We fit out and maintain machining cells in pattern shops, boatyards and composite works, and we build the machines ourselves. We need a five-axis CNC router of the gantry type, 40 a year. It shapes patterns of wood, foam and composite on the top and four sides in one clamping. At present the shops turn the block by hand and lose its datum.

The air is full of fine dust, and finishing runs last for hours. One operator walks round the machine while it works. Our fitters travel to site with hand tools, so parts that wear should be standard units.

We have a general machine-building shop for cutting, forming, welding, machining, printing and painting, with outside foundries, moulders, furnaces and large-machine shops.

| Need | Target or limit |
|---|---|
| Largest part | 1,400 wide, 1,600 long, 550 high, on a 150 mm fixture |
| Load on the table | 1,000 kg |
| Tools | HSK-F63, up to 5 kg, 225 mm from spindle nose to tip; at least 6 changed without the operator |
| Spindle | 22,000 rpm, 8 N m; 530 N side force at the cutter |
| Rapid speed | 27 m/min level, 20 m/min vertical; 180°/s swivel, 170°/s tilt |
| Form error when finishing | 0.3 mm at 100 N side force |
| Space, without electrical cabinet | 4.3 m wide, 5.8 m long, 4.7 m high at any position |
| Mass | 8.5 t |
| Supply | 380 V three-phase, 24 kW; air at 7 bar |
| Safety | stop to IEC 60204-1; crushing gaps to ISO 13854 |

The designer's answer:

## How far the tool must go

The tool has to stand square to every side of the part. From the tilt axis to the tip is 112 mm of spindle plus 225 mm of tool, 337 mm in all.

- Across: 1,400 + 2 × 337 = 2,074 mm. I give X 2,600, from −1,160 to +1,440; the extra on the right reaches the tool store.
- Along: 1,600 + 2 × 337 = 2,274 mm. Y gets 2,500.
- Up: the tip must pass over 700 mm, and the level tool must work down to 150 mm. That is 700 + 337 − 150 = 887 mm. Z gets 1,000.

Swivel of ±213° points the tool at all four sides; tilt of ±120° includes undercuts.

## What moves, and what stands still

| Choice | Taken | Rejected, and why |
|---|---|---|
| Y motion | Table moves under a fixed bridge: about 2.1 t with its load | Moving gantry: about 3.4 t. The same 7.2 kN gives 2.1 m/s², not 3.4, and both legs need driving in step |
| Long screws | Fixed at both ends | One end floating: safe to about 616 rpm, or 25 m/min |
| Head | One arm | Fork with such a joint in each leg: 255 mm from the tool axis on both sides; one arm leaves only the spindle's 58 mm on the free side |
| Ram weight | Two air cylinders help the screw | Screw alone: about 4.1 kN of its 6.2 kN goes into holding |

The masses are estimates. The moving table costs floor length: 2,250 + 2,500 = 4,750 mm before the guards, which the site allows.

## A bridge that must not twist

Saddle, ram and head weigh about 635 kg and hang up to 646 mm in front of the bridge's centre, so twist matters more than sag. A closed tube of 400 × 600 × 12 has a torsion constant of 1.28 × 10⁹ mm⁴. With 4 kN m at mid-span, each half turns 2.0 × 10⁶ × 905 / (80,000 × 1.28 × 10⁹) = 1.8 × 10⁻⁵ rad, or 0.03 mm at the table. Bending sag is about 0.003 mm. Ribs every 400 mm keep the section square.

The columns are boxes of 12 mm plate, 530 × 660 at the foot and 375 × 500 at the head. Their inner faces are upright and 1,810 mm apart, so the 1,720 mm table clears each by 45; a block at its front left corner stops 120 short of the left one.

The ram is a 300 × 300 × 10 tube. Fully down, 530 N at the tilt axis acts 1,490 mm below the lowest guide block's centre and bends it 530 × 1,490³ / (3 × 210,000 × 1.63 × 10⁸) = 0.02 mm.

## Screws at 27 m/min

A 40 mm lead needs 675 rpm for 450 mm/s. With a 34 mm root and 2,887 mm between bearing centres, a screw fixed at both ends is safe to 21.9 × 10⁷ × 34 / 2,887² = 893 rpm, which is 80% of its whirling speed. A thrust pair sits at each end, and a selected shim pack lets the tail locknut stretch the screw by 0.07 mm.

Z has a short 32 × 10 screw, driven directly at 2,000 rpm. With a floating tail, a 26.4 mm root and 1,244 mm between bearing centres, it is safe to 15.1 × 10⁷ × 26.4 / 1,244² = 2,576 rpm, again 80% of its whirling speed. The balance cylinders pull 2 × 1,680 N at 6 bar.

| Axis | Needed | Rated / peak |
|---|---|---|
| Y | 2.1 t × 3 m/s² + 0.5 = 6.8 kN | 7.2 / 18 kN |
| X | 0.64 t × 3 + 0.5 = 2.4 kN | 4.4 / 11 kN |
| Z | 0.7 unbalanced + 0.42 t × 3 + 0.5 = 2.5 kN | 6.2 / 15 kN |
| Swivel | 530 N × 0.322 m = 171 N m | 265 / 568 N m |
| Tilt | 171 + about 10 for the tool = 181 N m | 265 / 568 N m |

Friction and rotor inertia come on top, and fall to the peak ratings. Y's 18 kN goes into two 10 mm dowels at 18,000 / 157 = 115 MPa. With the stretch, one end may see about 21 kN; the bearing supplier must confirm his limit.

Each linear axis trips a switch 4 mm past its travel, then meets a polyurethane ring.

## Two equal joints in the head

Swivel and tilt use the same hollow 100:1 strain-wave unit, with a frameless motor, spring brake and absolute encoder behind it. At 180°/s the motor turns at 3,000 rpm. The 4 N m brake holds 400 N m at the output, before losses.

The lines that go beyond a joint pass through its 38 mm liner. For the tilt, the spindle's lines make one slack turn under the arm cover. With at least 700 mm free, 120° is 171°/m; the leads are rated for 360°/m. The swivel's 213° takes 213 / 360 = 0.59 m, so the first tie in the ram, which isn't in the model yet, must sit at least that far above the arm.

## Making 40 a year

Forty frames don't pay for large castings. They are welded, stress-relieved whole and only then milled, so every seat carries 5 mm of stock, and closed hollows have vents.

| Pieces | Material | Process and what it asks |
|---|---|---|
| Main members of bed, table frame, bridge, ram | S235 tube | Sawn and welded |
| Column walls, diaphragms, ribs | S235 plate | Laser-cut flat outlines |
| Rail pads, flanges | S235 | Sawn or plasma-cut; milled after welding |
| Saddle, 39 mm | S235 | Plasma-cut, both faces ground |
| Bearing blocks, nut housings | C45 | Milled |
| Lanterns, motor cans, swivel flange | Aluminium 6061 | Turned |
| Table top, two halves | Aluminium 6061 | Routed; M12 holes on a 200 × 150 grid in each half |
| Head arm | Ductile iron | Sand-cast from one pattern; 1.5° draft |
| Arm cover | PA12 | Nylon powder printing; no mould |
| Folded covers, trays, pedestal walls, desk | DC01 | Laser-cut and bent |
| Guard arms | S355 tube 32 × 4 | Bent |

A person of 100 kg standing on one guard arm gives 981 × 373 / 2,199 = 166 MPa; S355 keeps a factor of two on that, S235 only 1.4.

Guides, screws, bearings, servos, reducers, spindle, chains, bellows, valves and control are bought.

## Dust, lines and the operator

Pleated bellows cover the X and Y rails. The Z rails, behind the ram, have only the wipers of their blocks; they and the Z screw need covers before release, which the model doesn't have yet. Cables and hoses for the ram and head rise inside the right column, cross the bridge, then follow one chain for X and one for Z. Shelves in the chains part power, hoses and signals.

A trip rope runs round all four sides. It and the stop button act on a two-channel safety relay: the drives brake, then the contactors drop 5 s later.

## Building and servicing it

1. Level the bed; fit the Y rails and drive, the table and the guards.
2. Bolt on columns and bridge; square, ream and dowel them.
3. Fit the X drive, then the ram with its saddle.
4. Add the head, whose two joints are built on the bench; then covers, tool store and console.

One nipple greases the table's blocks and nut. The head's lines are coupled behind a hatch in the ram. The bellows peel off.

## Check against the brief

| Target | Verdict |
|---|---|
| Largest part | Met: up to 1,646 × 1,826 mm; vertical tip reaches 784 mm above the table, level tool axis 121 mm |
| 1,000 kg | Met in the Y thrust sum: 6.8 kN, before friction and rotor inertia, of an 18 kN peak; table sag, also under Y's peak thrust, to be tested |
| Tools | Met: HSK-F63, 8 pockets; 5 kg is in the tilt sum, but its hold in the store's forks is to be tested |
| Spindle | Speed and torque met by the bought unit: 22,000 rpm, 8 N m, 533 N at a 15 mm radius; its 10 kW gives the full torque up to about 11,900 rpm. That its bearings and tool clamp bear 530 N at 210 mm beyond the nose isn't shown; the spindle's maker must confirm it before release |
| Speeds | Met by calculation: 27 and 20 m/min, 180 and 170°/s |
| Form error | To be tested; the head alone gives an estimated 0.11 mm at 100 N |
| Space | Met without the fence, which must stay within 4.3 × 5.8 m: 3.84 × 5.27 m; 4.24 m high with the ram up |
| Mass | Estimated at 7.4 t without the fence; to be weighed with it |
| Supply | Motors total about 20 kW; losses and chiller to be measured. Air met: regulated to 6 bar |
| Stop | Designed as category 1; to be proved on each machine |
| Crushing gaps | Missed: the table passes the columns by 45 mm, the rails by 39 and the bed ends by 26, or 23 over three screw heads at each end; fingers need 25 and hands 100. Its switch dog passes the limit switches by 4, and the ram's lower screw bearing passes the columns by 16. The rope only mitigates this. Before release, a fence that the model still lacks must keep people out of reach, with gates proved to stay locked until the axes and the spindle stand. It must leave the console outside and carry stop buttons, as it bars the way to the rope |
| Site service | To be tried on the first machine |

The head is the soft link: at the full 530 N I estimate 0.16 mm from the arm and up to 0.4 mm from the reducers. That is the price of one arm and hollow joints. The slack loop's life needs a cycling test. The screws aren't cooled, so they must stay within about 5 K of the frame; whether they do through hours of finishing must be measured before release. With a tool fitted, the cutter can reach the table before Z ends; only the control's limits prevent that.

design.py (build123d, millimetres) builds the pieces and their assembly, and ends with product, the parts list, where each made piece names the folder of its shop programs. Its other words: bodies: what moves as one, the first standing still; joins: how the copies of a body hold; joints: a tree, each at 0 in the pose drawn; loops: pins that close a linkage; couples: gears, screws, belts and cables; cables: drawn only; order: each copy with the way it comes from, and how far; show: about six seconds of the product at work; slings: cloth or cord fast to two bodies; carries: the load of its use; yearly: how many are made in a year; spec: the ratings, loads, sizes and flows of such a product; drives: what moves each axis; tools: tool points with their payload; tolerances: datums, sizes and fits that matter, by piece. Part 1 of 5:

FILE: design.py
"""Five-axis fixed-bridge CNC router with a moving table, a single-arm head, a disc magazine and a console."""
import math
from types import SimpleNamespace
from typing import NamedTuple

from build123d import *


# ---------------------------------------------------------------- sizes
# x = 0 is the middle of the bed, y = 0 the front face of the saddle. Sections are (width, height, wall).
SKIM, PLATE_CORNER = 0.5, 8  # ground off the saddle; radius on milled plates
STOCK, DATUM_H = 5, 3  # milled off each seat of a weldment after stress relief; height of the edge that a rail or block lies against
EDGE_BREAK = 0.4  # off cut edges that a hand meets: milled in aluminium, ground on steel plates and covers
DOWEL_ROOM = 1  # under the end of a dowel, and each way along its slot
RIB_PLAY, PLUG_WELD = 1.5, 25  # a rib is cut to the measured bore, lies on the wall behind the rails and clears the others by this; it is welded through holes
VENT, KNEE_VENT = 7, 14  # every hollow that welding closes is vented for the furnace: a tube by a drilled hole, a knee into its column

TABLE_Y, SADDLE_X, RAM_Z, SWIVEL, TILT = -975, 35, 1750, 15, 57
Y_TRAVEL, X_ENDS, Z_RANGE, C_SWING, A_SWING = 2500, (-1160, 1440), (-600, 400), 213, 120

# Cross base, legs and feet
BASE_Z, BASE_LENGTH, BASE_YS, BASE_TIE_XS = 50, 2860, (10, 650), (970, 1330)
MAIN_TUBE, SQUARE_TUBE, TIE_TUBE, RAIL_TUBE = (200, 120, 12), (120, 120, 12), (100, 100, 8), (120, 80, 10)
RIB_T = 10
LEG_YS, LEG_LENGTH, LEG_H, LEG_WIDTHS, LEG_T = (-1810, -668, 1300), 920, 220, (200, 280), 8
BRACE_ANGLE, BRACE_FOOT = 40, 150
FOOT_PAD, FOOT_OUT, FOOT_GUSSET, FOOT_D, FOOT_THREAD = (120, 130, 30), 68, (105, 85), 90, 24
BASE_FOOT_XS = (1365, 300)

# Bed
BED_LENGTH, BED_LOWER_X, Y_RAIL_X, Y_PAD, Y_RAIL_LENGTH = 4200, 395, 480, (50, 35), 4000
BED_TIE, BED_TIE_YS = (160, 80, 8), (-2250, -700, 200)
BED_END_T, COVER_T = 12, 2
NOSE = [(496, 262), (542, 390), (542, 567)]  # half of the nose's outline, x and z
NOSE_DEPTH, NOSE_BEVEL = 97, 45
BED_TRAY, BED_TRAY_AT, TRAY_BLOCK = (140, 40, 2000), (630, -90), (40, 35, 100)
BED_BELLOWS_W, BED_PLEATS, BED_PLEAT = 1080, 56, 30  # they span both rails and ride on them

# Table
TABLE_W, TABLE_L, TOP_T, TOP_FACING = 1720, 2250, 39, 1
TOP_CORNER = 2
DECK_PAD = (50, 15)
DECK_TUBE, DECK_YS = (100, 50, 6), (-750, -450, -150, 150, 450, 750)  # the cross tubes
SKIRT_TUBE, SKIRT_INSET = (80, 80, 4), 35
RUNNER, Y_BLOCK_YS, NUT_SEAT, APRON_Y, APRON_T = (80, 80), (-600, 0, 600), (120, 180, 400), 665, 4
RUNNER_PAD, GREASE_BLOCK = (90, 45), (160, 30, 24)
CLAMP_GRID, CLAMP_THREAD = (200, 150, 4, 14), 12
DOG, DOG_X, CORNER_BLOCK = (60, 10, 315), 569, (35, 40, 35)

# Columns and bridge
COLUMN_X, COLUMN_Y, COLUMN_H, COLUMN_T = 905, 10, 1948, 12
COLUMN_FOOT, COLUMN_HEAD = (530, 660), (375, 500)
DIAPHRAGM_ZS = (650, 1300)
FOOT_FLANGE, FOOT_FLANGE_AT, FLANGE_T, SEAT_T = (570, 800), (1155, 340), 30, 30
CAP, CAP_AT = (1120, 560), (1100, 290)
KNEE_DROP, KNEE_REACH, KNEE_Y = 355, 260, 285
BRIDGE_TUBE, BRIDGE_LENGTH, RIB_PITCH, END_COVER_T, BRIDGE_H = (400, 600, 12), 3820, 400, 5, 660
X_RAIL_GAUGE, X_PAD, X_RAIL_LENGTH, X_RAIL_X = 460, (60, 45), 3360, 140
BRIDGE_PLEATS, BRIDGE_PLEAT, FABRIC, HEM_GAP, BELLOWS_LAP = (42, 48), 39, 1, 6, 150  # right and left, each drawn out to three quarters of its fabric at most
BELLOWS_STRIP, STRIP_AT, STRIP_SCREWS = (240, 20, 5), (315, 630), 210
LAMP, LAMP_Y = (60, 940), 490
TRUNK_HOLE, CABLE_HOLE, CONDUIT_HOLE, GLAND_HOLE, LEAD_HOLE = 68, 50, 40, 20.5, 14
PILLAR_L, PILLAR_STUD, CLIP_BORE, CLIP_REACH, CLIP_RISE = 75, 12, 28, 28, 90

# Saddle, chains and balance cylinders
SADDLE, SADDLE_Z = (570, 725, 40), 2228
SADDLE_NOTCH = (150, 15)  # in its top edge: the Z motor's plate sinks into it while the buffer gives
X_BLOCK_X, SPACER, X_NUT_X = 215, (80, 42, 550), 180
Z_RAIL_X, Z_BLOCK_ZS, Z_NUT_Z = 110, (2385, 2635, 2885), 2762
CHAIN_PLATE_XS, CHAIN_PLATE_T = (250, 430), 8
DUCT, DUCT_X, DUCT_YS, DUCT_Z, DUCT_POST = (120, 120, 5), 372, (-90, 590), 3095, (100, 200, 4)
CHAIN, CHAIN_PITCH, CHAIN_WALL, CHAIN_SOLE, LINK_SWING = (90, 44), 45, 4, 3, (-3, 30)
CHAIN_BAR, SHELF_T, MIDDLE_TIER = 3, 1.5, 11  # two shelves part power cables, hoses and signal leads
X_CHAIN_LINKS, Z_CHAIN_LINKS = (17, 9, 26), (12, 11, 19)  # links in the fixed run, pivots in the bend, links in the moving run
X_CHAIN_Y, BRIDGE_TRAY, BRIDGE_TRAY_X = 490, (110, 30, 1800), -820
Z_CHAIN_X, Z_CHAIN_Y = 364, -46
ELBOW, ELBOW_Z, ELBOW_DROP, ELBOW_FLANGE_T = (100, 100, 3), 1700, 95, 5
CYLINDER_X, CYLINDER_Y, CYLINDER_Z, CYLINDER_D, CYLINDER_L, CYLINDER_BORE, ROD_D = 255, -166, 2600, 68, 1180, 63, 20
CYLINDER_HEAD, PISTON_L, SPARE_STROKE = 45, 30, 35  # the pistons run so far past each end of Z, which is more than the buffers give
LIFT_Z, BRACKET_X, BRACKET_BACK, BRACKET_T = 132, 197, (76, 200), 12

# Ram
RAM_TUBE, RAM_LENGTH, Z_PAD, Z_RAIL_LENGTH, Z_RAIL_Z = (300, 300, 10), 1810, (40, 80), 1680, 965
RAM_COVER_H, RAM_COVER_DEPTH, RAM_FOOT_T, RAM_CAP_T = 1870, 360, 25, 5
HATCH, HATCH_Z = (220, 230, 3), 390
RAM_RIB_ZS, HAND_HOLE, HAND_PITCH, LIFT_PAD = (560, 940, 1250), 92, 110, (50, 50, 25)

# Screw drives: z runs along the screw from its shoulder, the seat is at -y
SCREW_RISE, NUT_RISE, BEARING_D, BEARING_W = 51, 69, 62, 15
BLOCK, BLOCK_CROWN, BLOCK_FOOT, BLOCK_LIP, BLOCK_SEAT = (140, 45), 46, 40, 10, (160, 80, 22)
LANTERN_D, LANTERN_BORE, LANTERN_L, LANTERN_PCD = 96, 68, 100, 82
MOTOR_PLATE_T, PILOT_DEPTH, SHAFT_WAY, SHOULDER_BORE, NUT_HOUSING_L = 25, 6, 60, 52, 58
JOURNAL_L, DRIVE_END_L, COUPLING, COUPLING_Z = 48, 38, (65, 74), -56
X_SHOULDER, Y_SHOULDER, Z_SHOULDER = -1080, 1160, 1690
SHIM, BEARING_NIP = (50, 0.5), 0.03  # the shim is picked to the measured bearing pair, so that the lantern or cap nips the outer rings by this much
STRETCH_SHIM, TAIL_FLOAT = (42, 2), 3  # a long screw's shim pack is picked 0.07 thin, so that the tail locknut stretches the screw; the ram screw's tail bearing floats
BEARING_CAP_T, BEARING_CAP_WELL = 20, 15
KEY_WINDOW, CLAMP_TURN = 22, -33  # with the coupling turned so, a straight key reaches its clamp screws through the lantern
DRIVE_DOWEL, BLOCK_DOWELS, HOUSING_DOWELS = (10, 20), 70, 30  # two are set in each seat, locate the foot on it and take the thrust
BUFFER_D, BUFFERS = 72, {"X": ("Short buffer", 50), "Y": ("Long buffer", 80), "Z": ("Ram buffer", 40)}  # rings round the screw, which the nut meets about 25, 45 and 11 to 16 past the ends
OVERTRAVEL = 4  # past the end of its travel, an axis trips its limit switch

# Head joints: z points to the output, from the reducer's seat
WAVE_D, WAVE_FLANGE, WAVE_PCD, WAVE_DEPTH, WAVE_OUT, WAVE_OUT_D, WAVE_OUT_PCD = 140, (175, 14), 158, 40, 30, 118, 88
WAVE_IN, WAVE_IN_D, WAVE_SHAFT, WAVE_BORE = -48, 64, 55, 46
JOINT_WALL, CAN_D, CAN_FLANGE, CAN_END, CAN_PCD = 45, 134, (168, 8), -88, 152
STATOR_D, STATOR_BORE, STATOR_ZS, ROTOR_BORE = 115, 87, (-77, -52), 72
HUB_D, HUB_END, HUB_WEB, HUB_SHOULDER, BRAKE_T, BRAKE_PCD = 70, -118, 6, -81, 20, 125
BRAKE_SPLINE, LINER, LINER_SEAT, LINER_MOUTH = (75, 12), (42, 38, 150), 50, 46  # the spline's root and number of teeth
HEAD_DOWEL = (6, 12)  # two are set in each output and locate what it turns; one clocks the swivel, and one the spindle, on their pilots
HOME_SWITCH, SENSE_GAP, C_SWITCH_R, A_SWITCH_R = (12, 80), 2, 116, 96
LIMIT_POCKET, LIMIT_ANGLE = (18, 5), C_SWING + 7  # the C switch sees the arm's top from 126 degrees on, and loses it over a pocket at 215
A_STOP, STOP_R, STOP_SECTOR = 132, 80, (180, 141, 12)  # the A switch sees the spindle plate within 56 degrees and past 123, then a pin meets the stop
SWIVEL_FLANGE, SWIVEL_SPIGOT, SWIVEL_SEAT, SWIVEL_PCD = (255, 22), 200, 5, 228

# Arm, cover and spindle
PIVOT_DROP, ARM_R, ARM_TIP_R, ARM_TOP_T, ARM_DRAFT, ARM_WAY, ARM_WAY_Z = 230, 94, 70, 49, 1.5, 32, -24
ARM_WELL, ARM_SEAT = 41, (47, 45)  # depth of the cable well; level and reach of the screw heads' seat
ARM_COVER = [(0, 93, -2, -323), (30, 93, -2, -323), (60, 91, -3, -320), (85, 85, -6, -305), (102, 72, -12, -281), (110, 54, -22, -260)]  # depth, half width, top, bottom
ARM_COVER_T, BADGE, BADGE_Z, TYPE_PLATE = 3, (84, 72), -175, (76, 16, 0.5)
SHORT_PILLAR_L, LOOP_R, LOOP_X, LOOP_ZS = 35, 50, -72, (-146, -29, -118)  # slack loop of the spindle's lines under the cover: its far side; its bottom, top and end
LOOP_DEPTHS = (60, 76, 86, 90)  # at its corners, as it climbs over its own clamp
SPINDLE, SPINDLE_ZS, SPINDLE_NOSE, SPINDLE_PLATE, SPINDLE_BOLTS = (140, 116), (-80, 175), -112, (160, 180, 12), 120
PLATE_TAIL, SPINDLE_BOSS = 15, 4.5  # the plate lies so far toward the tail; the spindle's lines leave through a boss that is its pilot
SPINDLE_DOWEL_AT = (50, 95)  # from the pilot
HOLDER_L, CUTTER_D, CUTTER_BALL, TOOL_TIP = 78, 20, 30, -337

# Guards
GUARD_TUBE, GUARD_X, GUARD_ZS, GUARD_REACH, GUARD_R = (32, 2.5), 880, (403, 628), 2620, 80  # the table passes the rails by more than the finger gap of ISO 13854
GUARD_ARM_TUBE, ROPE_Z, SWITCH_PLATE = (32, 4), 540, (120, 8)  # an arm bears a person who steps on the rail
GUARD_POST_YS, GUARD_ARM_Z, GUARD_ELBOW_R, GUARD_FLANGE = (-2205, -340, 1695), 300, 64, (100, 80, 12)
HOOP_ZS, HOOP_YS, HOOP_REACH = (605, 1040), (65, 520), 350

# Magazine
MAGAZINE_X, POCKET_R, POCKETS = 1625, 200, 8  # the nearest pocket lies 15 inside the end of X
MAGAZINE_PLATE_XS, MAGAZINE_ZS, MAGAZINE_T = (1125, 1715), (450, 640), 20
INDEXER_H, POST, DISC, SETTER_X, SETTER_FOOT = 50, (75, 240), (310, 10), 1150, (70, 180, 8)
POST_BORE, POST_PILOT = 42, 14

# Console: from the middle of its front edge on the floor
CONSOLE_AT, CONSOLE_W, CONSOLE_BASE_T = (-1515, -2490), 440, 4
CONSOLE_BASE, CONSOLE_FOOT, CONSOLE_FOOT_Y = [(0, 5), (0, 26), (390, 150), (390, 100)], (20, 10), 24  # y, z
CONSOLE_SOLE, SOLE_T, CONSOLE_BAR = (62, 130, 260), 30, 100  # front, waist and back of the floor that ties the cheeks and keeps the stand upright
PEDESTAL_FOOT, PEDESTAL_KNEE, PEDESTAL_TOP = (175, 365, 110), (235, 340, 80, 305), (120, 220, 105, 785)  # front, back, half width, height
WHEEL, WHEEL_Y, LOCK_R, LOCK_L = (75, 24), 360, 24, 16  # a thumb screw locks each wheel
DESK, DESK_AT, DESK_LEAN, DESK_LIP, DESK_SIDE_T = (510, 465, 120), (75, 895), 30, 22, 3
CONTROL, CONTROL_Y, PANEL, PANEL_Y, BEZEL_T = (400, 225), 332, (400, 160), 115, 6
CLINCH_HOLE, STANDOFF_HOLE = 5.4, 4.2  # for self-clinching M4 nuts and M3 standoffs
BOARD, BOARD_HOLES, STANDOFF = (110, 80, 1.6), (100, 70), 8
BOARD_PLUGS = {"cabinet": (-14, -30), "stop": (-30, 30), "start": (34, -30), "control": (32, 30), "safety": (22, 0)}
SAFETY_RELAY, SAFETY_HOLES = (98, 120, 22.5), 132


class Guide(NamedTuple):
    """A profile rail and its block."""
    rail_w: float
    rail_h: float
    waist: float
    height: float
    gap: float
    width: float
    length: float
    steel: float
    holes: float
    deep: float


class BallScrew(NamedTuple):
    """A tail in a floating bearing has that bearing's width and a circlip's groove; any other is fixed in a second thrust pair."""
    d: float
    lead: float
    thread: float
    journal: float
    end: float
    nut_d: float
    nut_l: float
    flange_d: float
    flange_t: float
    flats: float
    pcd: float
    bolt: float
    angles: tuple
    tail_w: float = 0
    groove: tuple = ()


class Servo(NamedTuple):
    square: float
    pilot: float
    pcd: float
    bolt: float
    flange_t: float
    shaft: float
    shaft_l: float
    length: float


GUIDE_35, GUIDE_30, RAIL_PITCH = Guide(34, 29, 25, 55, 7.5, 70, 112.4, 80, 50, 12), Guide(28, 26, 20.5, 45, 6, 60, 97.4, 70, 40, 10), 80
LONG_SCREW = BallScrew(40, 40, 2855, 30, 25, 73, 88, 114, 17, 84, 93, 10, (30, 150, 210, 330))
RAM_SCREW = BallScrew(32, 10, 1220, 25, 20, 50, 90, 80, 12, 62, 65, 8, (0, 45, 135, 180, 225, 315), 17, (23.9, 1.3))
X_SERVO, Z_SERVO, Y_SERVO = Servo(130, 110, 145, 8, 12, 22, 58, 200), Servo(130, 110, 145, 8, 12, 22, 58, 240), Servo(180, 114.3, 200, 12, 18, 35, 79, 230)
X_REDUCER_L, Y_REDUCER_L = 130, 150

# ISO metric coarse threads, medium clearance holes, and ISO 4762, 7380 and 10642 heads
PITCH = {3: 0.5, 4: 0.7, 5: 0.8, 6: 1, 8: 1.25, 10: 1.5, 12: 1.75, 16: 2, 20: 2.5, 24: 3}
CLEARANCE = {3: 3.4, 4: 4.5, 5: 5.5, 6: 6.6, 8: 9, 10: 11, 12: 13.5, 16: 17.5, 20: 22}
COARSE_CLEARANCE = {5: 5.8, 6: 7}  # ISO 273 coarse, for long rows of screws
CAP_HEAD = {3: (5.5, 2.5), 4: (7, 3), 5: (8.5, 4), 6: (10, 5), 8: (13, 6), 10: (16, 8), 12: (18, 10), 16: (24, 14), 20: (30, 17)}
BUTTON_HEAD = {4: (7.6, 2.5), 5: (9.5, 3), 6: (10.5, 4)}
COUNTERBORE, SUNK_HEAD, WASHER_T = {5: 9.5, 6: 11, 8: 15, 10: 18}, 2.24, 1.6

# Sizes that follow from those above
RAM_BACK = -GUIDE_30.height - (Z_PAD[1] - STOCK)
AXIS_Y = RAM_BACK - RAM_TUBE[1] / 2
BASE_TOP = BASE_Z + MAIN_TUBE[1]
BED_Z = BASE_Z + LEG_H
BED_TOP = BED_Z + MAIN_TUBE[1] + RAIL_TUBE[1]
Y_RAIL_Z = BED_TOP + Y_PAD[1] - STOCK
RUNNER_H, DECK_H, SEAT_H = RUNNER[1] + RUNNER_PAD[1] - STOCK, DECK_TUBE[1] + DECK_PAD[1] - STOCK, BLOCK_SEAT[2] - STOCK
DECK_Z = Y_RAIL_Z + GUIDE_35.height + RUNNER_H
Z_NUT_RISE = -RAM_BACK - SEAT_H - SCREW_RISE
Y_SCREW_Z = DECK_Z - (NUT_SEAT[1] - STOCK) - NUT_RISE
COLUMN_Z = BASE_TOP + SEAT_T + FLANGE_T - 2 * STOCK
COLUMN_TOP = COLUMN_Z + COLUMN_H
BRIDGE_Z = COLUMN_TOP + FLANGE_T + SEAT_T - 2 * STOCK
BRIDGE_MID, BRIDGE_TOP = BRIDGE_Z + BRIDGE_TUBE[1] / 2, BRIDGE_Z + BRIDGE_TUBE[1]
SADDLE_T = SADDLE[2] - 2 * SKIM
X_RAIL_Y = SADDLE_T + SPACER[1] + GUIDE_35.height
BRIDGE_Y = X_RAIL_Y + X_PAD[1] - STOCK
CYLINDER_STROKE = Z_RANGE[1] - Z_RANGE[0] + 2 * SPARE_STROKE
BLOCK_BACK = BLOCK_LIP - BLOCK[1]
NIP_SPIGOT_L = -BLOCK_BACK - 2 * BEARING_W - SHIM[1] + BEARING_NIP
LONG_SPAN = LONG_SCREW.thread + STRETCH_SHIM[1]
LANTERN_END = BLOCK_BACK - LANTERN_L
MOTOR_FACE = LANTERN_END - MOTOR_PLATE_T
ARM_INNER = -SPINDLE[1] / 2 - SPINDLE_PLATE[2] - WAVE_OUT
ARM_OUTER = ARM_INNER - JOINT_WALL

# ---------------------------------------------------------------- places and fastenings
X, Y, Z = Vector(1, 0, 0), Vector(0, 1, 0), Vector(0, 0, 1)
LOW = (Align.CENTER, Align.CENTER, Align.MIN)
SIDES = (1, -1)
COPIES = {}


class Copy(NamedTuple):
    name: str
    body: str
    at: Location


class Screws(NamedTuple):
    """Like screws of one joint; grip is the length under the head that isn't in the thread."""
    d: float
    length: float
    grip: float
    copies: list


def place(piece, body, *locations):
    """Sets copies of a piece on a body."""
    known = COPIES.setdefault(piece, [])
    new = [Copy(f"{piece}-{len(known) + k + 1}", body, at) for k, at in enumerate(locations)]
    known += new
    return new


def screws(d, length, grip, body, seats, head="Cap"):
    return Screws(d, length, grip, place(f"{head} screw M{d}x{length}", body, *seats))


def dowels(size, body, seats):
    """Pins that stand half their length out of these places."""
    return place(f"Dowel {size[0]}x{size[1]}", body, *[at * Pos(0, 0, -size[1] / 2) for at in seats])


def earth_stud(body, at):
    """A cable lug, its barrel toward -y, on bare metal under a toothed washer and a screw that holds nothing else."""
    lug, washer = place("Earth lug", body, at), place("Toothed washer", body, at * Pos(0, 0, 2))
    return SimpleNamespace(at=at, parts=lug + washer, screw=screws(8, 12, 2.8, body, [at * Pos(0, 0, 2.8)]))


def cable_clamp(body, at, piece="Clamp pillar", length=PILLAR_L):
    """A P-clip on a pillar; the lines run along y through its ring, which lies toward -x."""
    pillar, clip = place(piece, body, at), place("Cable clamp", body, at * Pos(0, 0, length))
    return SimpleNamespace(at=at, ring=clip[0].at * CLIP_RING, parts=pillar + clip, screw=screws(6, 12, 2, body, [at * Pos(0, 0, length + 2)], "Button"))


def frame(origin, z, x):
    return Location(Plane(origin=origin, x_dir=x, z_dir=z))


def point(at, *p):
    return (at * Pos(*p)).position


def way(at, v):
    return point(at, *v) - at.position


def pair(at, flipped=False):
    """A place and its mirror image about x = 0; a plate is flipped over for it."""
    o, z, x = (Vector(-v.X, v.Y, v.Z) for v in (at.position, way(at, Z), way(at, X)))
    return [at, frame(o, -z if flipped else z, x)]


def grid(at, dx, dy, nx=2, ny=2):
    return [at * Pos((i - (nx - 1) / 2) * dx, (j - (ny - 1) / 2) * dy) for i in range(nx) for j in range(ny)]


def ring(at, pcd, angles):
    return [at * Rot(0, 0, a) * Pos(pcd / 2, 0) for a in angles]


FRONT, BACK = frame((0, 0, 0), -Y, X), frame((0, 0, 0), Y, -X)  # each has its own y pointing up
RIGHT, LEFT, DOWN = frame((0, 0, 0), X, Y), frame((0, 0, 0), -X, -Y), Rot(180, 0, 0)
CORNERS, CLOCK = range(45, 360, 90), range(0, 360, 30)
CLIP_RING = Pos(-CLIP_REACH, 0, CLIP_RISE - PILLAR_L) * FRONT


# ---------------------------------------------------------------- features, called inside a BuildPart
def own(copy, at):
    return copy.at.inverse() * at


def disc(d, z0, z1, at=Pos(), mode=Mode.ADD):
    with Locations(*[a * Pos(0, 0, min(z0, z1)) for a in (at if isinstance(at, list) else [at])]):
        Cylinder(d / 2, abs(z1 - z0), align=LOW, mode=mode)


def bore(d, z0, z1, at=Pos()):
    disc(d, z0, z1, at, Mode.SUBTRACT)


def slab(w, h, z0, z1, at=Pos(), r=0, mode=Mode.ADD):
    with BuildSketch(*[Plane(a * Pos(0, 0, z0)) for a in (at if isinstance(at, list) else [at])], mode=Mode.PRIVATE) as outline:
        RectangleRounded(w, h, r) if r else Rectangle(w, h)
    extrude(outline.sketch.faces(), z1 - z0, mode=mode)


def prism(points, z0, z1, at=Pos(), mode=Mode.ADD):
    outline = Face(Wire.make_polygon([point(at, x, y, z0) for x, y in points]))
    extrude(outline, z1 - z0, dir=way(at, Z), mode=mode)


def plate(points, t):
    prism(points, -t / 2, t / 2)


def tube(section, length):
    """A hollow section along z, with corners of twice its wall."""
    w, h, wall = section
    slab(w, h, -length / 2, length / 2, r=2 * wall)
    slab(w - 2 * wall, h - 2 * wall, -length / 2, length / 2, r=wall, mode=Mode.SUBTRACT)


def vent(section, side):
    """A hole through the wall on this side, midway along a tube."""
    bore(VENT, 0, max(section), side)


def mitre(z, angle):
    """Saws a section off through z on its axis; the cut rises toward +x by the angle."""
    split(bisect_by=Plane(Pos(0, 0, z) * Rot(0, -angle, 0)), keep=Keep.BOTTOM if z > 0 else Keep.TOP)


def turned(profile, mode=Mode.ADD):
    """Revolves a closed row of (diameter, z)."""
    revolve(Face(Wire.make_polygon([(d / 2, 0, z) for d, z in profile])), Axis.Z, mode=mode)


def clear(copy, *joints, sink=0, series=CLEARANCE):
    """Clearance holes for these screws, counterbored up to sink above the seat of the head."""
    for joint in joints:
        seats = [own(copy, screw.at) for screw in joint.copies]
        bore(series[joint.d], -joint.grip - 1, 0, seats)
        if sink:
            bore(COUNTERBORE[joint.d], 0, sink, seats)


def tap(copy, *joints, depth=0):
    """Tapped holes for these screws, two pitches past their tips unless a depth is given."""
    for joint in joints:
        end = joint.grip + depth if depth else joint.length + 2 * PITCH[joint.d]
        bore(joint.d, -end, -joint.grip, [own(copy, screw.at) for screw in joint.copies])


def ream(copy, size, pins, spare=DOWEL_ROOM):
    """H7 holes for these dowels, so much deeper than their ends."""
    bore(size[0], -spare, size[1] + spare, [own(copy, pin.at) for pin in pins])


def slot(copy, size, pin):
    """An H7 slot along the dowel's x. It points at the other dowel or at the pilot, and leaves their distance free."""
    with BuildSketch(Plane(own(copy, pin.at) * Pos(0, 0, -DOWEL_ROOM)), mode=Mode.PRIVATE) as outline:
        SlotCenterToCenter(2 * DOWEL_ROOM, size[0])
    extrude(outline.sketch, size[1] + 2 * DOWEL_ROOM, mode=Mode.SUBTRACT)


def hole_and_slot(copy, size, pins):
    ream(copy, size, pins[:1])
    slot(copy, size, pins[1])


def datum_bar(length, width, height, guided):
    """A bar along x under its seat, with an edge on the -y side for a rail or block of the guided width."""
    prism([(-width / 2, -height), (width / 2, -height), (width / 2, 0), (-guided / 2, 0), (-guided / 2, DATUM_H), (-width / 2, DATUM_H)], -length / 2, length / 2, RIGHT)


def trimmed(outline, origin, inward):
    """What is left of a convex outline on the inward side of a line."""
    kept = []
    for a, b in zip(outline, outline[1:] + outline[:1]):
        da, db = (a - origin).dot(inward), (b - origin).dot(inward)
        if da >= 0:
            kept.append(a)
        if da * db < 0:
            kept.append(a + (b - a) * (da / (da - db)))
    return kept


def fold(panels, t, r, relief=0):
    """Bent sheet. Panels are sharp-cornered outlines that run anticlockwise seen from the side on which the thickness lies;
    each is bent from the first earlier one that it shares an edge with. A relief parts flanges that meet at a corner."""
    panels = [[Vector(p) for p in panel] for panel in panels]
    normals = [(p[1] - p[0]).cross(p[2] - p[1]).normalized() for p in panels]
    flats, bends = list(panels), []
    for k, panel in enumerate(panels[1:], 1):
        j, a, b = next((j, a, b) for j in range(k) for a, b in zip(panels[j], panels[j][1:] + panels[j][:1]) if a in panel and b in panel)
        along = (b - a).normalized()
        angle = normals[j].get_signed_angle(normals[k], along)
        skin = r if angle > 0 else -r - t
        setback = abs(skin * math.tan(math.radians(angle / 2)))
        into_parent, into_flange = normals[j].cross(along), along.cross(normals[k])
        flats[j] = trimmed(flats[j], a + into_parent * setback, into_parent)
        flats[k] = [p + along * math.copysign(relief, ((a + b) / 2 - p).dot(along)) for p in trimmed(flats[k], a + into_flange * setback, into_flange)]
        bends.append((j, k, a + into_parent * setback, a + into_flange * setback, along, skin, angle))
    for flat, normal in zip(flats, normals):
        extrude(Face(Wire.make_polygon(flat)), t, dir=normal)
    for j, k, start, end, along, skin, angle in bends:
        spans = [sorted((p - o).dot(along) for p in flats[i] if (p - o).cross(along).length < 1e-4) for i, o in ((j, start), (k, end))]
        a, b = start + along * max(s[0] for s in spans), start + along * min(s[-1] for s in spans)
        edge = Face(Wire.make_polygon([a, b, b + normals[j] * t, a + normals[j] * t]))
        revolve(edge, Axis(start - normals[j] * skin, along * math.copysign(1, angle)), abs(angle))


def strip(points, z0, z1):
    """Panels of a bent section along z; the thickness lies to the right of the row of points."""
    return [[(*a, z0), (*b, z0), (*b, z1), (*a, z1)] for a, b in zip(points, points[1:])]


def pleats(section, depth, count, length):
    """Bellows along z; section(inset) gives the open line of a fold that far inside the crests."""
    folds = []
    for k in range(2 * count + 1):
        inset = depth * (k % 2)
        line = section(inset) + section(inset + FABRIC)[::-1]
        folds.append(Face(Wire.make_polygon([(x, y, length * k / (2 * count)) for x, y in line])))
    loft(folds, ruled=True, clean=False)


def bent_tube(corners, radius, size=GUARD_TUBE):
    with BuildLine(mode=Mode.PRIVATE) as path:
        FilletPolyline(*corners, radius=radius)
    with BuildSketch(Plane(origin=corners[0], z_dir=Vector(corners[1]) - Vector(corners[0])), mode=Mode.PRIVATE) as section:
        Circle(size[0] / 2)
        Circle(size[0] / 2 - size[1], mode=Mode.SUBTRACT)
    sweep(section.sketch.faces(), path.wire())


def make_cap_screw(d, length):
    head, key = CAP_HEAD[d]
    with BuildPart() as screw:
        turned([(0, -length), (d - PITCH[d], -length), (d, PITCH[d] / 2 - length), (d, 0), (head, 0), (head, 0.9 * d), (head - 0.2 * d, d), (0, d)])
        with BuildSketch(Plane.XY.offset(d)):
            RegularPolygon(key / 2, 6, major_radius=False)
        extrude(amount=-0.55 * d, mode=Mode.SUBTRACT)
    return screw.part


def make_button_screw(d, length):
    head, key = BUTTON_HEAD[d]
    with BuildPart() as screw:
        turned([(0, -length), (d - PITCH[d], -length), (d, PITCH[d] / 2 - length), (d, 0), (head, 0), (head, 0.1 * d), (0.85 * head, 0.3 * d), (0.5 * head, 0.55 * d), (0, 0.55 * d)])
        with BuildSketch(Plane.XY.offset(0.55 * d)):
            RegularPolygon(key / 2, 6, major_radius=False)
        extrude(amount=-0.35 * d, mode=Mode.SUBTRACT)
    return screw.part


def make_countersunk_screw(d, length):
    with BuildPart() as screw:
        turned([(0, -length), (0.8 * d, -length), (d, 0.1 * d - length), (d, (1 - SUNK_HEAD) * d / 2), (SUNK_HEAD * d, 0), (0, 0)])
        with BuildSketch():
            RegularPolygon(0.3 * d, 6, major_radius=False)
        extrude(amount=-0.44 * d, mode=Mode.SUBTRACT)
    return screw.part


def make_hex_nut(d, flats, height):
    with BuildPart() as nut:
        with BuildSketch():
            RegularPolygon(flats / 2, 6, major_radius=False)
        extrude(amount=height)
        turned([(d, 0), (flats, 0), (1.2 * flats, 0.06 * flats), (1.2 * flats, height - 0.06 * flats), (flats, height), (d, height)], Mode.INTERSECT)
    return nut.part


def plain_tube(section, length):
    with BuildPart() as piece:
        tube(section, length)
    return piece.part


def vented_tube(section, length, side):
    with BuildPart() as piece:
        tube(section, length)
        vent(section, side)
    return piece.part


def plain_ring(outside, inside, z0, z1):
    with BuildPart() as piece:
        disc(outside, z0, z1)
        bore(inside, z0, z1)
    return piece.part


# ---------------------------------------------------------------- linear guides and screw drives
TABLE, CARRIAGE, RAM = Pos(0, TABLE_Y, DECK_Z), Pos(SADDLE_X, 0, 0), Pos(SADDLE_X, AXIS_Y, RAM_Z)
SEATED = frame((0, 0, 0), Y, X)  # a screw that points at a drive's seat


def guideway(axis, guide, length, rail_body, block_body, rails, blocks, screw_length, grip):
    """Two rails with their blocks, which lie at these distances from the rails' middles."""
    way_ = SimpleNamespace(rails=place(f"{axis} rail", rail_body, *rails))
    way_.rail_screws = [screws(8, 30, guide.rail_h - 12, rail_body, grid(at * Pos(0, 0, guide.rail_h - 12), RAIL_PITCH, 0, length // RAIL_PITCH, 1)) for at in rails]
    way_.blocks = [place(f"{axis} block", block_body, *[at * Pos(s, 0) for s in blocks]) for at in rails]
    way_.block_screws = [screws(8, screw_length, grip, block_body, [seat for block in row for seat in grid(block.at * Pos(0, 0, guide.height + grip), guide.holes, guide.holes)]) for row in way_.blocks]
    return way_


def screw_drive(axis, at, spec, servo, reducer_length, fixed, moving, nut_z, housing_screw):
    """Ball screw, bearings, coupling, reducer and servo of one axis."""
    size, turning, tail = spec.d, f"{axis} screw", at * Pos(0, 0, spec.thread)
    rise = NUT_RISE if spec is LONG_SCREW else Z_NUT_RISE
    unit = SimpleNamespace(at=at, axis=axis, spec=spec, fixed=fixed, reducer=[], circlip=[], stretch_shim=[], cap=[], cap_screws=[])
    unit.screw, unit.nut = place(f"Ball screw {size}", turning, at), place(f"Ball nut {size}", moving, at * Pos(0, 0, nut_z))
    unit.housing = place(f"Nut housing {size}", moving, unit.nut[0].at)
    unit.nut_screws = screws(spec.bolt, 35 if spec is LONG_SCREW else 25, spec.flange_t, moving, ring(at * Pos(0, 0, nut_z - spec.flange_t) * DOWN, spec.pcd, spec.angles))
    unit.housing_screws = screws(10, *housing_screw, moving, grid(at * Pos(0, rise + housing_screw[1], nut_z + NUT_HOUSING_L / 2) * SEATED, spec.nut_d + 16, 32), "Cap" if axis == "Y" else "Countersunk")
    unit.blocks = place("Bearing block", fixed, at, tail * Pos(0, 0, -TAIL_FLOAT if spec.tail_w else STRETCH_SHIM[1]) * Rot(0, 180, 0))
    unit.seats = [block.at * Pos(0, -SCREW_RISE, BLOCK_BACK + BLOCK[1] / 2) * SEATED for block in unit.blocks]
    unit.block_screws = [screws(10, 55, BLOCK_FOOT, fixed, grid(seat * Pos(0, 0, BLOCK_FOOT), BLOCK[0] - 24, 22)) for seat in unit.seats]
    unit.block_dowels = [dowels(DRIVE_DOWEL, fixed, grid(seat, BLOCK_DOWELS, 0, 2, 1)) for seat in unit.seats]
    unit.housing_dowels = dowels(DRIVE_DOWEL, moving, grid(at * Pos(0, rise, nut_z + NUT_HOUSING_L / 2) * SEATED, HOUSING_DOWELS, 0, 2, 1))
    unit.buffers = place(BUFFERS[axis][0], fixed, *[block.at * Pos(0, 0, BLOCK_LIP) for block in unit.blocks])
    held = [at] if spec.tail_w else [block.at for block in unit.blocks]  # each has a preloaded thrust pair, back to back
    stack, behind = [end * Pos(0, 0, -BEARING_W * k) for end in held for k in (1, 2)], [end * Pos(0, 0, -2 * BEARING_W) * DOWN for end in held]
    unit.inner, unit.outer = place(f"Thrust bearing {size} inner", turning, *stack), place(f"Thrust bearing {size} outer", fixed, *stack)
    unit.shims, unit.locknuts = place("Bearing shim", fixed, *behind), place(f"Locknut {size}", turning, *behind)
    if spec.tail_w:
        unit.inner += place(f"Tail bearing {size} inner", turning, tail)
        unit.outer += place(f"Tail bearing {size} outer", fixed, tail)
        unit.circlip = place(f"Circlip {size}", turning, tail * Pos(0, 0, spec.tail_w))
    else:
        unit.stretch_shim, unit.cap = place("Stretch shim", turning, tail), place("Bearing cap", fixed, held[1] * Pos(0, 0, BLOCK_BACK))
        unit.cap_screws = screws(8, 40, BEARING_CAP_T, fixed, ring(unit.cap[0].at * Pos(0, 0, -BEARING_CAP_T) * DOWN, LANTERN_PCD, CORNERS))
    unit.coupling = place(f"Coupling {size}", turning, at * Pos(0, 0, COUPLING_Z))
    unit.lantern, unit.plate = place("Lantern", fixed, at * Pos(0, 0, LANTERN_END)), place("Motor plate", fixed, at * Pos(0, 0, MOTOR_FACE))
    unit.lantern_screws = screws(8, 130, LANTERN_L + 10, fixed, ring(at * Pos(0, 0, LANTERN_END - 10) * DOWN, LANTERN_PCD, CORNERS))
    unit.flange_screws = screws(8, 25, X_SERVO.flange_t, fixed, ring(at * Pos(0, 0, MOTOR_FACE - X_SERVO.flange_t) * DOWN, X_SERVO.pcd, CORNERS))
    face, motor = at * Pos(0, 0, MOTOR_FACE), at * Pos(0, 0, MOTOR_FACE - reducer_length)
    if reducer_length:
        unit.reducer = place(f"{axis} reducer", fixed, face) + place(f"{axis} reducer carrier", turning, face) + place(f"{axis} reducer sun", f"{axis} rotor", face)
        unit.servo_screws = screws(servo.bolt, 25 if servo is X_SERVO else 40, servo.flange_t, fixed, ring(motor * Pos(0, 0, -servo.flange_t) * DOWN, servo.pcd, CORNERS))
    unit.servo = place(f"{axis} servo", fixed, motor * Rot(0, 0, 0 if reducer_length else -90)) + place(f"{axis} servo rotor", f"{axis} rotor" if reducer_length else turning, motor)
    return unit


y_way = guideway("Y", GUIDE_35, Y_RAIL_LENGTH, "frame", "table", [frame((s * Y_RAIL_X, AXIS_Y, Y_RAIL_Z), Z, Y) for s in SIDES], [TABLE_Y - AXIS_Y + y for y in Y_BLOCK_YS], 130, RUNNER_H)
x_way = guideway("X", GUIDE_35, X_RAIL_LENGTH, "frame", "saddle", [Pos(X_RAIL_X, X_RAIL_Y, BRIDGE_MID + s * X_RAIL_GAUGE / 2) * FRONT for s in SIDES], [SADDLE_X - X_RAIL_X + s * X_BLOCK_X for s in SIDES], 90, SADDLE_T + SPACER[1])
z_way = guideway("Z", GUIDE_30, Z_RAIL_LENGTH, "ram", "saddle", [frame((SADDLE_X + s * Z_RAIL_X, -GUIDE_30.height, RAM_Z + Z_RAIL_Z), Y, Z) for s in SIDES], [z - RAM_Z - Z_RAIL_Z for z in Z_BLOCK_ZS], 50, SADDLE_T + WASHER_T)
z_washers = place("Washer", "saddle", *[screw.at * Pos(0, 0, -WASHER_T) for row in z_way.block_screws for screw in row.copies])
y_drive = screw_drive("Y", Pos(0, Y_SHOULDER, Y_SCREW_Z) * FRONT, LONG_SCREW, Y_SERVO, Y_REDUCER_L, "frame", "table", Y_SHOULDER - TABLE_Y - NUT_HOUSING_L / 2, (120, 103))
x_drive = screw_drive("X", frame((X_SHOULDER, SADDLE_T + NUT_RISE, BRIDGE_MID), X, Z), LONG_SCREW, X_SERVO, X_REDUCER_L, "frame", "saddle", SADDLE_X + X_NUT_X - X_SHOULDER, (55, SADDLE_T))
z_drive = screw_drive("Z", frame((SADDLE_X, -Z_NUT_RISE, RAM_Z + Z_SHOULDER), -Z, -X), RAM_SCREW, Z_SERVO, 0, "ram", "saddle", RAM_Z + Z_SHOULDER - Z_NUT_Z, (55, SADDLE_T))
block_seats = place("Block seat", "frame", *y_drive.seats, *x_drive.seats) + place("Block seat", "ram", *z_drive.seats)

# A switch trips when steel, 4 to 5 away, reaches its middle: the table's dog, the X nut's housing, or a Z bearing block.
SWITCH, RAM_SWITCH_H, SWITCH_SINK, SWITCH_GAP = (50, 26, 20), 30, 5, 4
LEAD_RUN = 80  # from a limit switch to the grommet of its lead
X_TRIPS = (X_ENDS[0] + X_NUT_X - OVERTRAVEL, X_ENDS[1] + X_NUT_X + NUT_HOUSING_L + OVERTRAVEL)
Z_TRIPS = [point(block.at, 0, 0, BLOCK_LIP + OVERTRAVEL).Z + end for block, end in zip(z_drive.blocks, Z_RANGE)]
y_switches = place("Limit switch", "frame", *[Pos(Y_RAIL_X + RAIL_TUBE[0] / 2, AXIS_Y + DECK_YS[-1] + s * ((Y_TRAVEL + DOG[0]) / 2 + OVERTRAVEL), BED_TOP - RAIL_TUBE[1] / 2) * RIGHT for s in SIDES])
x_switches = place("Limit switch", "frame", *[frame((x, BRIDGE_Y, BRIDGE_MID - 46), -Y, -Z) for x in X_TRIPS])
z_switches = place("Ram switch", "saddle", *[frame((SADDLE_X + BLOCK_CROWN + SWITCH_GAP + SWITCH[1] / 2, 0, z), -Y, Z) for z in Z_TRIPS])
y_switch_screws, x_switch_screws, z_switch_screws = (screws(4, h, h - SWITCH_SINK, row[0].body, [seat for switch in row for seat in grid(switch.at * Pos(0, 0, h - SWITCH_SINK), 30, 0, 2, 1)])
                                                     for row, h in ((y_switches, SWITCH[2]), (x_switches, SWITCH[2]), (z_switches, RAM_SWITCH_H)))


def rail_section(guide, length, play, mode):
    w, n, h = guide.rail_w / 2 + play, guide.waist / 2 + play, guide.rail_h
    half = [(w, -play), (w, 0.45 * h), (n, 0.58 * h), (n, 0.68 * h), (w, 0.8 * h), (w, 0.95 * h + play), (w - 0.05 * h, h + play)]
    prism(half + [(-x, y) for x, y in half[::-1]], -length / 2, length / 2, RIGHT, mode)


def rail(guide, length):
    with BuildPart() as piece:
        rail_section(guide, length, 0, Mode.ADD)
        with Locations(*grid(Pos(0, 0, guide.rail_h), RAIL_PITCH, 0, length // RAIL_PITCH, 1)):
            CounterBoreHole(4.5, 7, 12, guide.rail_h)
    return piece.part


def make_guide_block(guide):
    with BuildPart() as piece:
        slab(guide.steel, guide.width, guide.gap, guide.height)
        chamfer(piece.edges().filter_by(Axis.X).group_by(Axis.Z)[-1], 1)
        slab(guide.length, guide.width - 2, guide.gap, guide.height - 2.5)  # end caps with wipers
        rail_section(guide, guide.length, 0.05, Mode.SUBTRACT)
        bore(8, guide.height - guide.deep, guide.height, grid(Pos(), guide.holes, guide.holes))
    return piece.part


def make_y_rail():
    return rail(GUIDE_35, Y_RAIL_LENGTH)


def make_x_rail():
    return rail(GUIDE_35, X_RAIL_LENGTH)


def make_z_rail():
    return rail(GUIDE_30, Z_RAIL_LENGTH)


def key(shaft, z0, z1, play=0, mode=Mode.ADD):
    """DIN 6885-3 low key, or with play its keyway."""
    slab(4 + 4 * play, (8 if shaft > 22 else 6) + play, z0, z1, Pos(shaft / 2 - 0.3, 0), mode=mode)


def make_ball_screw(spec):
    end = -JOURNAL_L - DRIVE_END_L
    with BuildPart() as piece:
        disc(spec.d, 0, spec.thread)  # the ball thread, at its major diameter
        disc(spec.journal, -JOURNAL_L, spec.thread + spec.tail_w + 5 if spec.tail_w else LONG_SPAN + JOURNAL_L)
        disc(spec.end, end, -JOURNAL_L)
        rims = piece.edges().filter_by(GeomType.CIRCLE).sort_by(Axis.Z)
        chamfer([rims[0], rims[-1]], 0.5)
        key(spec.end, end + 3, end + 28)
        if spec.tail_w:
            z = spec.thread + spec.tail_w
            turned([(spec.groove[0], z), (spec.d, z), (spec.d, z + spec.groove[1]), (spec.groove[0], z + spec.groove[1])], Mode.SUBTRACT)
    return piece.part


def make_ball_nut(spec):
    with BuildPart() as piece:
        disc(spec.flange_d, -spec.flange_t, 0)
        slab(spec.flange_d + 2, spec.flats, -spec.flange_t, 0, mode=Mode.INTERSECT)
        disc(spec.nut_d, 0, spec.nut_l - spec.flange_t)
        chamfer(piece.edges().sort_by(Axis.Z)[-1], 0.8)
        bore(spec.d + 0.1, -spec.flange_t, spec.nut_l)
        bore(CLEARANCE[spec.bolt], -spec.flange_t, 0, ring(Pos(), spec.pcd, spec.angles))
    return piece.part


def nut_housing(unit, rise, under):
    spec = unit.spec
    half = spec.nut_d / 2 + 23
    with BuildPart() as piece:
        prism([(-half, -under), (half, -under), (half, rise), (-half, rise)], 0, NUT_HOUSING_L)
        d = spec.nut_d + 1
        turned([(0, 0), (d + 2, 0), (d, 1), (d, NUT_HOUSING_L), (0, NUT_HOUSING_L)], Mode.SUBTRACT)
        tap(unit.housing[0], unit.nut_screws, unit.housing_screws)
        hole_and_slot(unit.housing[0], DRIVE_DOWEL, unit.housing_dowels)
    return piece.part


def make_nut_housing_40():
    return nut_housing(y_drive, NUT_RISE, SEAT_H + SCREW_RISE - SWITCH[2] - SWITCH_GAP)


def make_nut_housing_32():
    return nut_housing(z_drive, Z_NUT_RISE, SCREW_RISE - 5)


def make_bearing_block():
    block, shoulder = y_drive.blocks[0], BLOCK_FOOT - SCREW_RISE
    half = [(BLOCK[0] / 2, -SCREW_RISE), (BLOCK[0] / 2, shoulder), (BLOCK_CROWN, shoulder), (BLOCK_CROWN, BLOCK_CROWN)]
    with BuildPart() as piece:
        prism(half + [(-x, y) for x, y in half[::-1]], BLOCK_BACK, BLOCK_LIP)
        turned([(0, BLOCK_BACK), (BEARING_D + 2, BLOCK_BACK), (BEARING_D, BLOCK_BACK + 1), (BEARING_D, 0), (SHOULDER_BORE, 0), (SHOULDER_BORE, BLOCK_LIP), (0, BLOCK_LIP)], Mode.SUBTRACT)  # 62 H7 for 30TAC62, 25TAC62 and 6305
        clear(block, y_drive.block_screws[0])
        tap(block, y_drive.lantern_screws)
        hole_and_slot(block, DRIVE_DOWEL, y_drive.block_dowels[0])
    return piece.part


def make_block_seat():
    with BuildPart() as piece:
        slab(BLOCK_SEAT[0], BLOCK_SEAT[1], -SEAT_H, 0)
        tap(block_seats[0], y_drive.block_screws[0], depth=BLOCK_SEAT[2])
        ream(block_seats[0], DRIVE_DOWEL, y_drive.block_dowels[0], 0.5)
    return piece.part


def lantern_profile():
    """The spigot clamps the outer rings of the bearing pair; the collar at the other end centres the motor plate."""
    spigot, nose, collar = BEARING_D - 0.05, LANTERN_L + NIP_SPIGOT_L, LANTERN_D - 0.05
    return [(LANTERN_BORE, -2), (collar - 1, -2), (collar, -1.5), (collar, LANTERN_L), (spigot, LANTERN_L), (spigot, nose - 0.5), (spigot - 1, nose), (SHOULDER_BORE, nose), (SHOULDER_BORE, LANTERN_L - 8), (LANTERN_BORE, LANTERN_L - 8)]

def make_lantern():
    with BuildPart() as piece:
        turned(lantern_profile())
        bore(CLEARANCE[8], -2, LANTERN_L, ring(Pos(), LANTERN_PCD, CORNERS))
        for z in (COUPLING_Z - 9, COUPLING_Z - COUPLING[1] + 9):  # a key reaches the coupling's clamp screws
            bore(KEY_WINDOW, 0, LANTERN_D, Pos(0, 0, z - LANTERN_END) * SEATED)
    return piece.part


def bearing_cap_profile():
    """The spigot clamps the outer rings of a long screw's tail pair; the well shuts the locknut in, and the dust out."""
    spigot, back = BEARING_D - 0.05, -BEARING_CAP_T
    return [(0, back), (LANTERN_D - 1, back), (LANTERN_D, back + 0.5), (LANTERN_D, -0.5), (LANTERN_D - 1, 0), (spigot, 0), (spigot, NIP_SPIGOT_L - 0.5), (spigot - 1, NIP_SPIGOT_L),
            (SHIM[0], NIP_SPIGOT_L), (SHIM[0], -BEARING_CAP_WELL), (0, -BEARING_CAP_WELL)]


def make_bearing_cap():
    with BuildPart() as piece:
        turned(bearing_cap_profile())
        clear(y_drive.cap[0], y_drive.cap_screws)
    return piece.part


def make_motor_plate():
    motor_plate, pilot = y_drive.plate[0], X_SERVO.pilot
    with BuildPart() as piece:
        slab(X_SERVO.square, X_SERVO.square, 0, MOTOR_PLATE_T + 2, r=PLATE_CORNER)
        turned([(0, 0), (pilot + 1, 0), (pilot, 0.5), (pilot, PILOT_DEPTH), (SHAFT_WAY, PILOT_DEPTH), (SHAFT_WAY, MOTOR_PLATE_T - 2), (LANTERN_D, MOTOR_PLATE_T - 2), (LANTERN_D, MOTOR_PLATE_T + 2), (0, MOTOR_PLATE_T + 2)], Mode.SUBTRACT)  # 130 servo flange: pilot 110, circle 145
        clear(motor_plate, y_drive.lantern_screws, sink=12)
        tap(motor_plate, y_drive.flange_screws)
    return piece.part


def make_buffer(unit):
    length, inside, spigot = BUFFERS[unit.axis][1], unit.spec.d + 4, SHOULDER_BORE + 0.5
    with BuildPart() as piece:
        turned([(inside, -8), (spigot - 2, -8), (spigot, -6), (spigot, 0), (BUFFER_D, 0), (unit.spec.nut_d - 1, length), (inside, length)])
    return piece.part


def make_inner_ring(spec, width):
    with BuildPart() as piece:  # with its row of balls
        turned([(spec.journal, 0), (42, 0), (42, 4), (51, 4), (51, width - 4), (42, width - 4), (42, width), (spec.journal, width)])
    return piece.part


def make_outer_ring(width):
    with BuildPart() as piece:
        turned([(BEARING_D, 0), (50, 0), (50, 3.95), (51.1, 3.95), (51.1, width - 3.95), (50, width - 3.95), (50, width), (BEARING_D, width)])
    return piece.part


def make_locknut(spec):
    with BuildPart() as piece:
        turned([(spec.journal, 0), (40, 0), (45, 2.5), (45, 16), (spec.journal, 16)])
        slab(4, 5, 0, 16, ring(Pos(), 45, CORNERS), mode=Mode.SUBTRACT)
    return piece.part


def make_circlip(spec):
    with BuildPart() as piece:
        disc(spec.journal + 7, 0, spec.groove[1] - 0.1)
        bore(spec.groove[0], 0, 2)
        slab(12, 4, 0, 2, Pos(spec.journal / 2, 0), mode=Mode.SUBTRACT)
    return piece.part


def make_coupling(screw_end, shaft):
    d, length = COUPLING
    with BuildPart() as piece:
        turned([(screw_end, 0), (d, 0), (d, -30), (d - 5, -30), (d - 5, 30 - length), (d, 30 - length), (d, -length), (shaft, -length), (shaft, -length / 2), (screw_end, -length / 2)])
        key(screw_end, -length / 2, 0, 0.05, Mode.SUBTRACT)
        key(shaft, -length, -length / 2, 0.05, Mode.SUBTRACT)
        for z in (-18, -length):  # clamp slits and their screws
            clamp = Rot(0, 0, CLAMP_TURN)
            slab(d / 2, 2, z, z + 18, clamp * Pos(-d / 4, 0), mode=Mode.SUBTRACT)
            disc(8, -2, 2, clamp * Pos(-22, 0, z + 9) * SEATED)
            bore(12, 14, d, clamp * Pos(-22, 0, z + 9) * SEATED)
    return piece.part


def servo_flange(servo):
    slab(servo.square, servo.square, -servo.flange_t, 0, r=10)
    disc(servo.pilot - 0.03, 0, 5)
    bore(CLEARANCE[servo.bolt], -servo.flange_t, 0, ring(Pos(), servo.pcd, CORNERS))


def make_servo_case(servo):
    with BuildPart() as piece:
        servo_flange(servo)
        with BuildSketch(Plane.XY.offset(-servo.flange_t)):
            RegularPolygon(servo.square / 2 - 1, 8, major_radius=False, rotation=22.5)
        extrude(amount=servo.flange_t + 35 - servo.length)
        turned([(0, -servo.length), (80, -servo.length), (96, 8 - servo.length), (96, 35 - servo.length), (0, 35 - servo.length)])  # encoder cap
        disc(30, 0, servo.square / 2 + 25, Pos(0, 0, 70 - servo.length) * RIGHT)  # keyed power plug
        disc(20, 0, servo.square / 2 + 10, Pos(0, 0, 20 - servo.length) * RIGHT)  # keyed encoder plug
        bore(servo.shaft + 0.1, 45 - servo.length, 5)
        bore(0.55 * servo.square + 1, 69.9 - servo.length, -29.9)
    return piece.part


def make_servo_rotor(servo):
    with BuildPart() as piece:
        disc(servo.shaft, 46 - servo.length, servo.shaft_l)
        chamfer(piece.edges().sort_by(Axis.Z)[-1], 1)
        disc(0.55 * servo.square, 70 - servo.length, -30)
        key(servo.shaft, servo.shaft_l - 27, servo.shaft_l - 3)
    return piece.part


def make_reducer_case(servo, length):
    with BuildPart() as piece:
        servo_flange(X_SERVO)
        disc(120, -length, -X_SERVO.flange_t)
        slab(servo.square, servo.square, -length, 28 - length, r=10)
        bore(servo.bolt, -length, 26 - length, ring(Pos(), servo.pcd, CORNERS))
        turned([(0, 5), (25.1, 5), (25.1, -19.9), (91, -19.9), (91, -50.1), (56.1, -50.1), (56.1, 6 - length), (servo.pilot, 6 - length), (servo.pilot, -length), (0, -length)], Mode.SUBTRACT)
    return piece.part


def make_reducer_carrier():
    with BuildPart() as piece:
        turned([(0, 58), (23, 58), (25, 57), (25, -20), (90, -20), (90, -50), (31, -50), (31, -30), (0, -30)])
        key(25, 31, 55)
    return piece.part


def make_reducer_sun(servo, length):
    with BuildPart() as piece:
        turned([(0, -30.1), (30, -30.1), (30, -52), (56, -52), (56, 10 - length), (servo.shaft, 10 - length), (servo.shaft, servo.shaft_l - length), (0, servo.shaft_l - length)])
        key(servo.shaft, 10 - length, servo.shaft_l - length, 0.05, Mode.SUBTRACT)
    return piece.part


def block_switch(height):
    holes = grid(Pos(), 30, 0, 2, 1)
    with BuildPart() as piece:
        slab(SWITCH[0], SWITCH[1], 0, height, r=3)
        bore(CLEARANCE[4], 0, height, holes)
        bore(8, height - SWITCH_SINK, height, holes)
    return piece.part


def make_limit_switch():
    return block_switch(SWITCH[2])


def make_ram_switch():
    return block_switch(RAM_SWITCH_H)


# ---------------------------------------------------------------- cross base, legs and bed
LEG_END_X, BASE_FRONT, BASE_BACK = LEG_LENGTH / 2 + RIB_T, BASE_YS[0] - MAIN_TUBE[0] / 2, BASE_YS[1] + MAIN_TUBE[0] / 2
BRACE_LENGTH = (BASE_FRONT - LEG_YS[1]) / math.sin(math.radians(BRACE_ANGLE))
BRACE_ROOT = Pos(LEG_END_X, LEG_YS[1], 0) * Rot(0, 0, BRACE_ANGLE)
BASE_MID, TIE_Z = BASE_Z + MAIN_TUBE[1] / 2, Y_SCREW_Z - SCREW_RISE - SEAT_H - BED_TIE[1] / 2
BASE_TIE_LENGTH, BED_TIE_LENGTH = BASE_YS[1] - BASE_YS[0] - MAIN_TUBE[0], 2 * BED_LOWER_X - MAIN_TUBE[0]
BED_ENDS = [Pos(0, AXIS_Y) * Rot(0, 0, turn) * Pos(0, -BED_LENGTH / 2) * FRONT for turn in (0, 180)]

base_tubes = place("Base tube", "frame", *[Pos(0, y, BASE_MID) * RIGHT for y in BASE_YS])
base_ties = place("Base tie", "frame", *[Pos(s * x, sum(BASE_YS) / 2, BASE_MID) * FRONT for x in BASE_TIE_XS for s in SIDES])
base_ends = place("Base end", "frame", *pair(Pos((BASE_LENGTH + RIB_T) / 2, sum(BASE_YS) / 2, BASE_MID) * RIGHT, True))
risers = place("Riser", "frame", *[Pos(0, y, BASE_TOP + TIE_TUBE[1] / 2) * RIGHT for y in BASE_YS])
legs = place("Leg", "frame", *[Pos(0, y, BASE_Z) * RIGHT for y in LEG_YS])
leg_ends = [place("Leg end", "frame", *pair(Pos(LEG_END_X - RIB_T / 2, y, BASE_Z) * RIGHT, True)) for y in LEG_YS]
braces = place("Brace", "frame", *pair(BRACE_ROOT * Pos(BRACE_LENGTH / 2, 0, BASE_MID) * RIGHT))
bed_tubes = place("Bed tube", "frame", *pair(Pos(BED_LOWER_X, AXIS_Y, BED_Z + MAIN_TUBE[1] / 2) * FRONT))
rail_tubes = [place(f"Rail tube {side}", "frame", Pos(s * Y_RAIL_X, AXIS_Y, BED_TOP - RAIL_TUBE[1] / 2) * FRONT)[0] for side, s in zip(("right", "left"), SIDES)]
bed_ties = place("Bed tie", "frame", *[Pos(0, y, TIE_Z) * RIGHT for y in (*(seat.position.Y for seat in y_drive.seats), *BED_TIE_YS)])
y_pads = [place("Y pad", "frame", *grid(copy.at, Y_RAIL_LENGTH / 2, 0, 2, 1)) for copy in y_way.rails]  # two lengths under each rail, milled as one
bed_ends = place("Bed end", "frame", *[at * Pos(0, 0, BED_END_T / 2) for at in BED_ENDS])
nose_hoods, nose_faces = place("Nose hood", "frame", *BED_ENDS), place("Nose face", "frame", *[at * Pos(0, 0, NOSE_DEPTH) for at in BED_ENDS])
nose_screws = [screws(5, 12, COVER_T, "frame", [at * seat for seat in (*grid(Pos(0, NOSE[2][1] + COVER_T, BED_END_T / 2) * SEATED, 480, 0, 3, 1), *pair(Pos(NOSE[1][0] + COVER_T, NOSE[1][1] + 40, BED_END_T / 2) * RIGHT))], "Button") for at in BED_ENDS]

# Each foot stands off a wall: (that wall's copy, a place whose x points away from it)
FOOT_WALLS = [(end, at) for k in (0, 2) for end, at in zip(leg_ends[k], pair(Pos(LEG_END_X, LEG_YS[k])))]
FOOT_WALLS += zip(braces, pair(BRACE_ROOT * Pos(BRACE_FOOT, -SQUARE_TUBE[0] / 2) * Rot(0, 0, -90)))
FOOT_WALLS += [(wall, Pos(s * x, y) * Rot(0, 0, turn)) for wall, y, turn in zip(base_tubes, (BASE_FRONT, BASE_BACK), (-90, 90)) for x in BASE_FOOT_XS for s in SIDES]
foot_pads = place("Foot pad", "frame", *[at * Pos(FOOT_PAD[0] / 2, 0, BASE_Z) for _, at in FOOT_WALLS])
foot_gussets = [place("Foot gusset", "frame", *[at * Pos(0, s * (FOOT_PAD[1] / 2 - RIB_T), BASE_Z + FOOT_PAD[2]) * FRONT for s in SIDES]) for _, at in FOOT_WALLS]
feet = place("Levelling foot", "frame", *[at * Pos(FOOT_OUT, 0) for _, at in FOOT_WALLS])
foot_nuts = place("Foot nut", "frame", *[at * Pos(FOOT_OUT, 0, BASE_Z + FOOT_PAD[2]) for _, at in FOOT_WALLS])

TRAY_YS = (LEG_YS[1] + round((BED_TRAY_AT[0] - LEG_END_X) * math.tan(math.radians(BRACE_ANGLE))), *BASE_YS)
tray_blocks = place("Tray block", "frame", *[Pos(BED_TRAY_AT[0], y, BASE_TOP + TRAY_BLOCK[1] / 2) * RIGHT for y in TRAY_YS])
bed_tray = place("Bed tray", "frame", Pos(*BED_TRAY_AT, BASE_TOP + TRAY_BLOCK[1]) * FRONT)
bed_tray_screws = [screws(6, 12, COVER_T, "frame", grid(Pos(BED_TRAY_AT[0], y, BASE_TOP + TRAY_BLOCK[1] + COVER_T), 76, 0, 2, 1), "Button") for y in TRAY_YS]


def make_base_tube():
    return vented_tube(MAIN_TUBE, BASE_LENGTH, FRONT)


def make_base_tie():
    return vented_tube(MAIN_TUBE, BASE_TIE_LENGTH, FRONT)


def make_base_end():
    with BuildPart() as piece:
        Box(BASE_BACK - BASE_FRONT, MAIN_TUBE[1], RIB_T)
    return piece.part


def make_riser():
    return plain_tube(TIE_TUBE, LEG_LENGTH)


def make_leg():
    low, high = (w / 2 for w in LEG_WIDTHS)
    lean = math.atan2(high - low, LEG_H)
    top = LEG_H - LEG_T * math.sin(lean)
    rim = low + top * math.tan(lean)
    with BuildPart() as piece:
        fold(strip([(rim, top), (low, 0), (-low, 0), (-rim, top)], -LEG_LENGTH / 2, LEG_LENGTH / 2), LEG_T, 12)
    return piece.part


def make_leg_end():
    low, high = (w / 2 for w in LEG_WIDTHS)
    with BuildPart() as piece:
        plate([(-low, 0), (low, 0), (high, LEG_H), (-high, LEG_H)], RIB_T)
    return piece.part
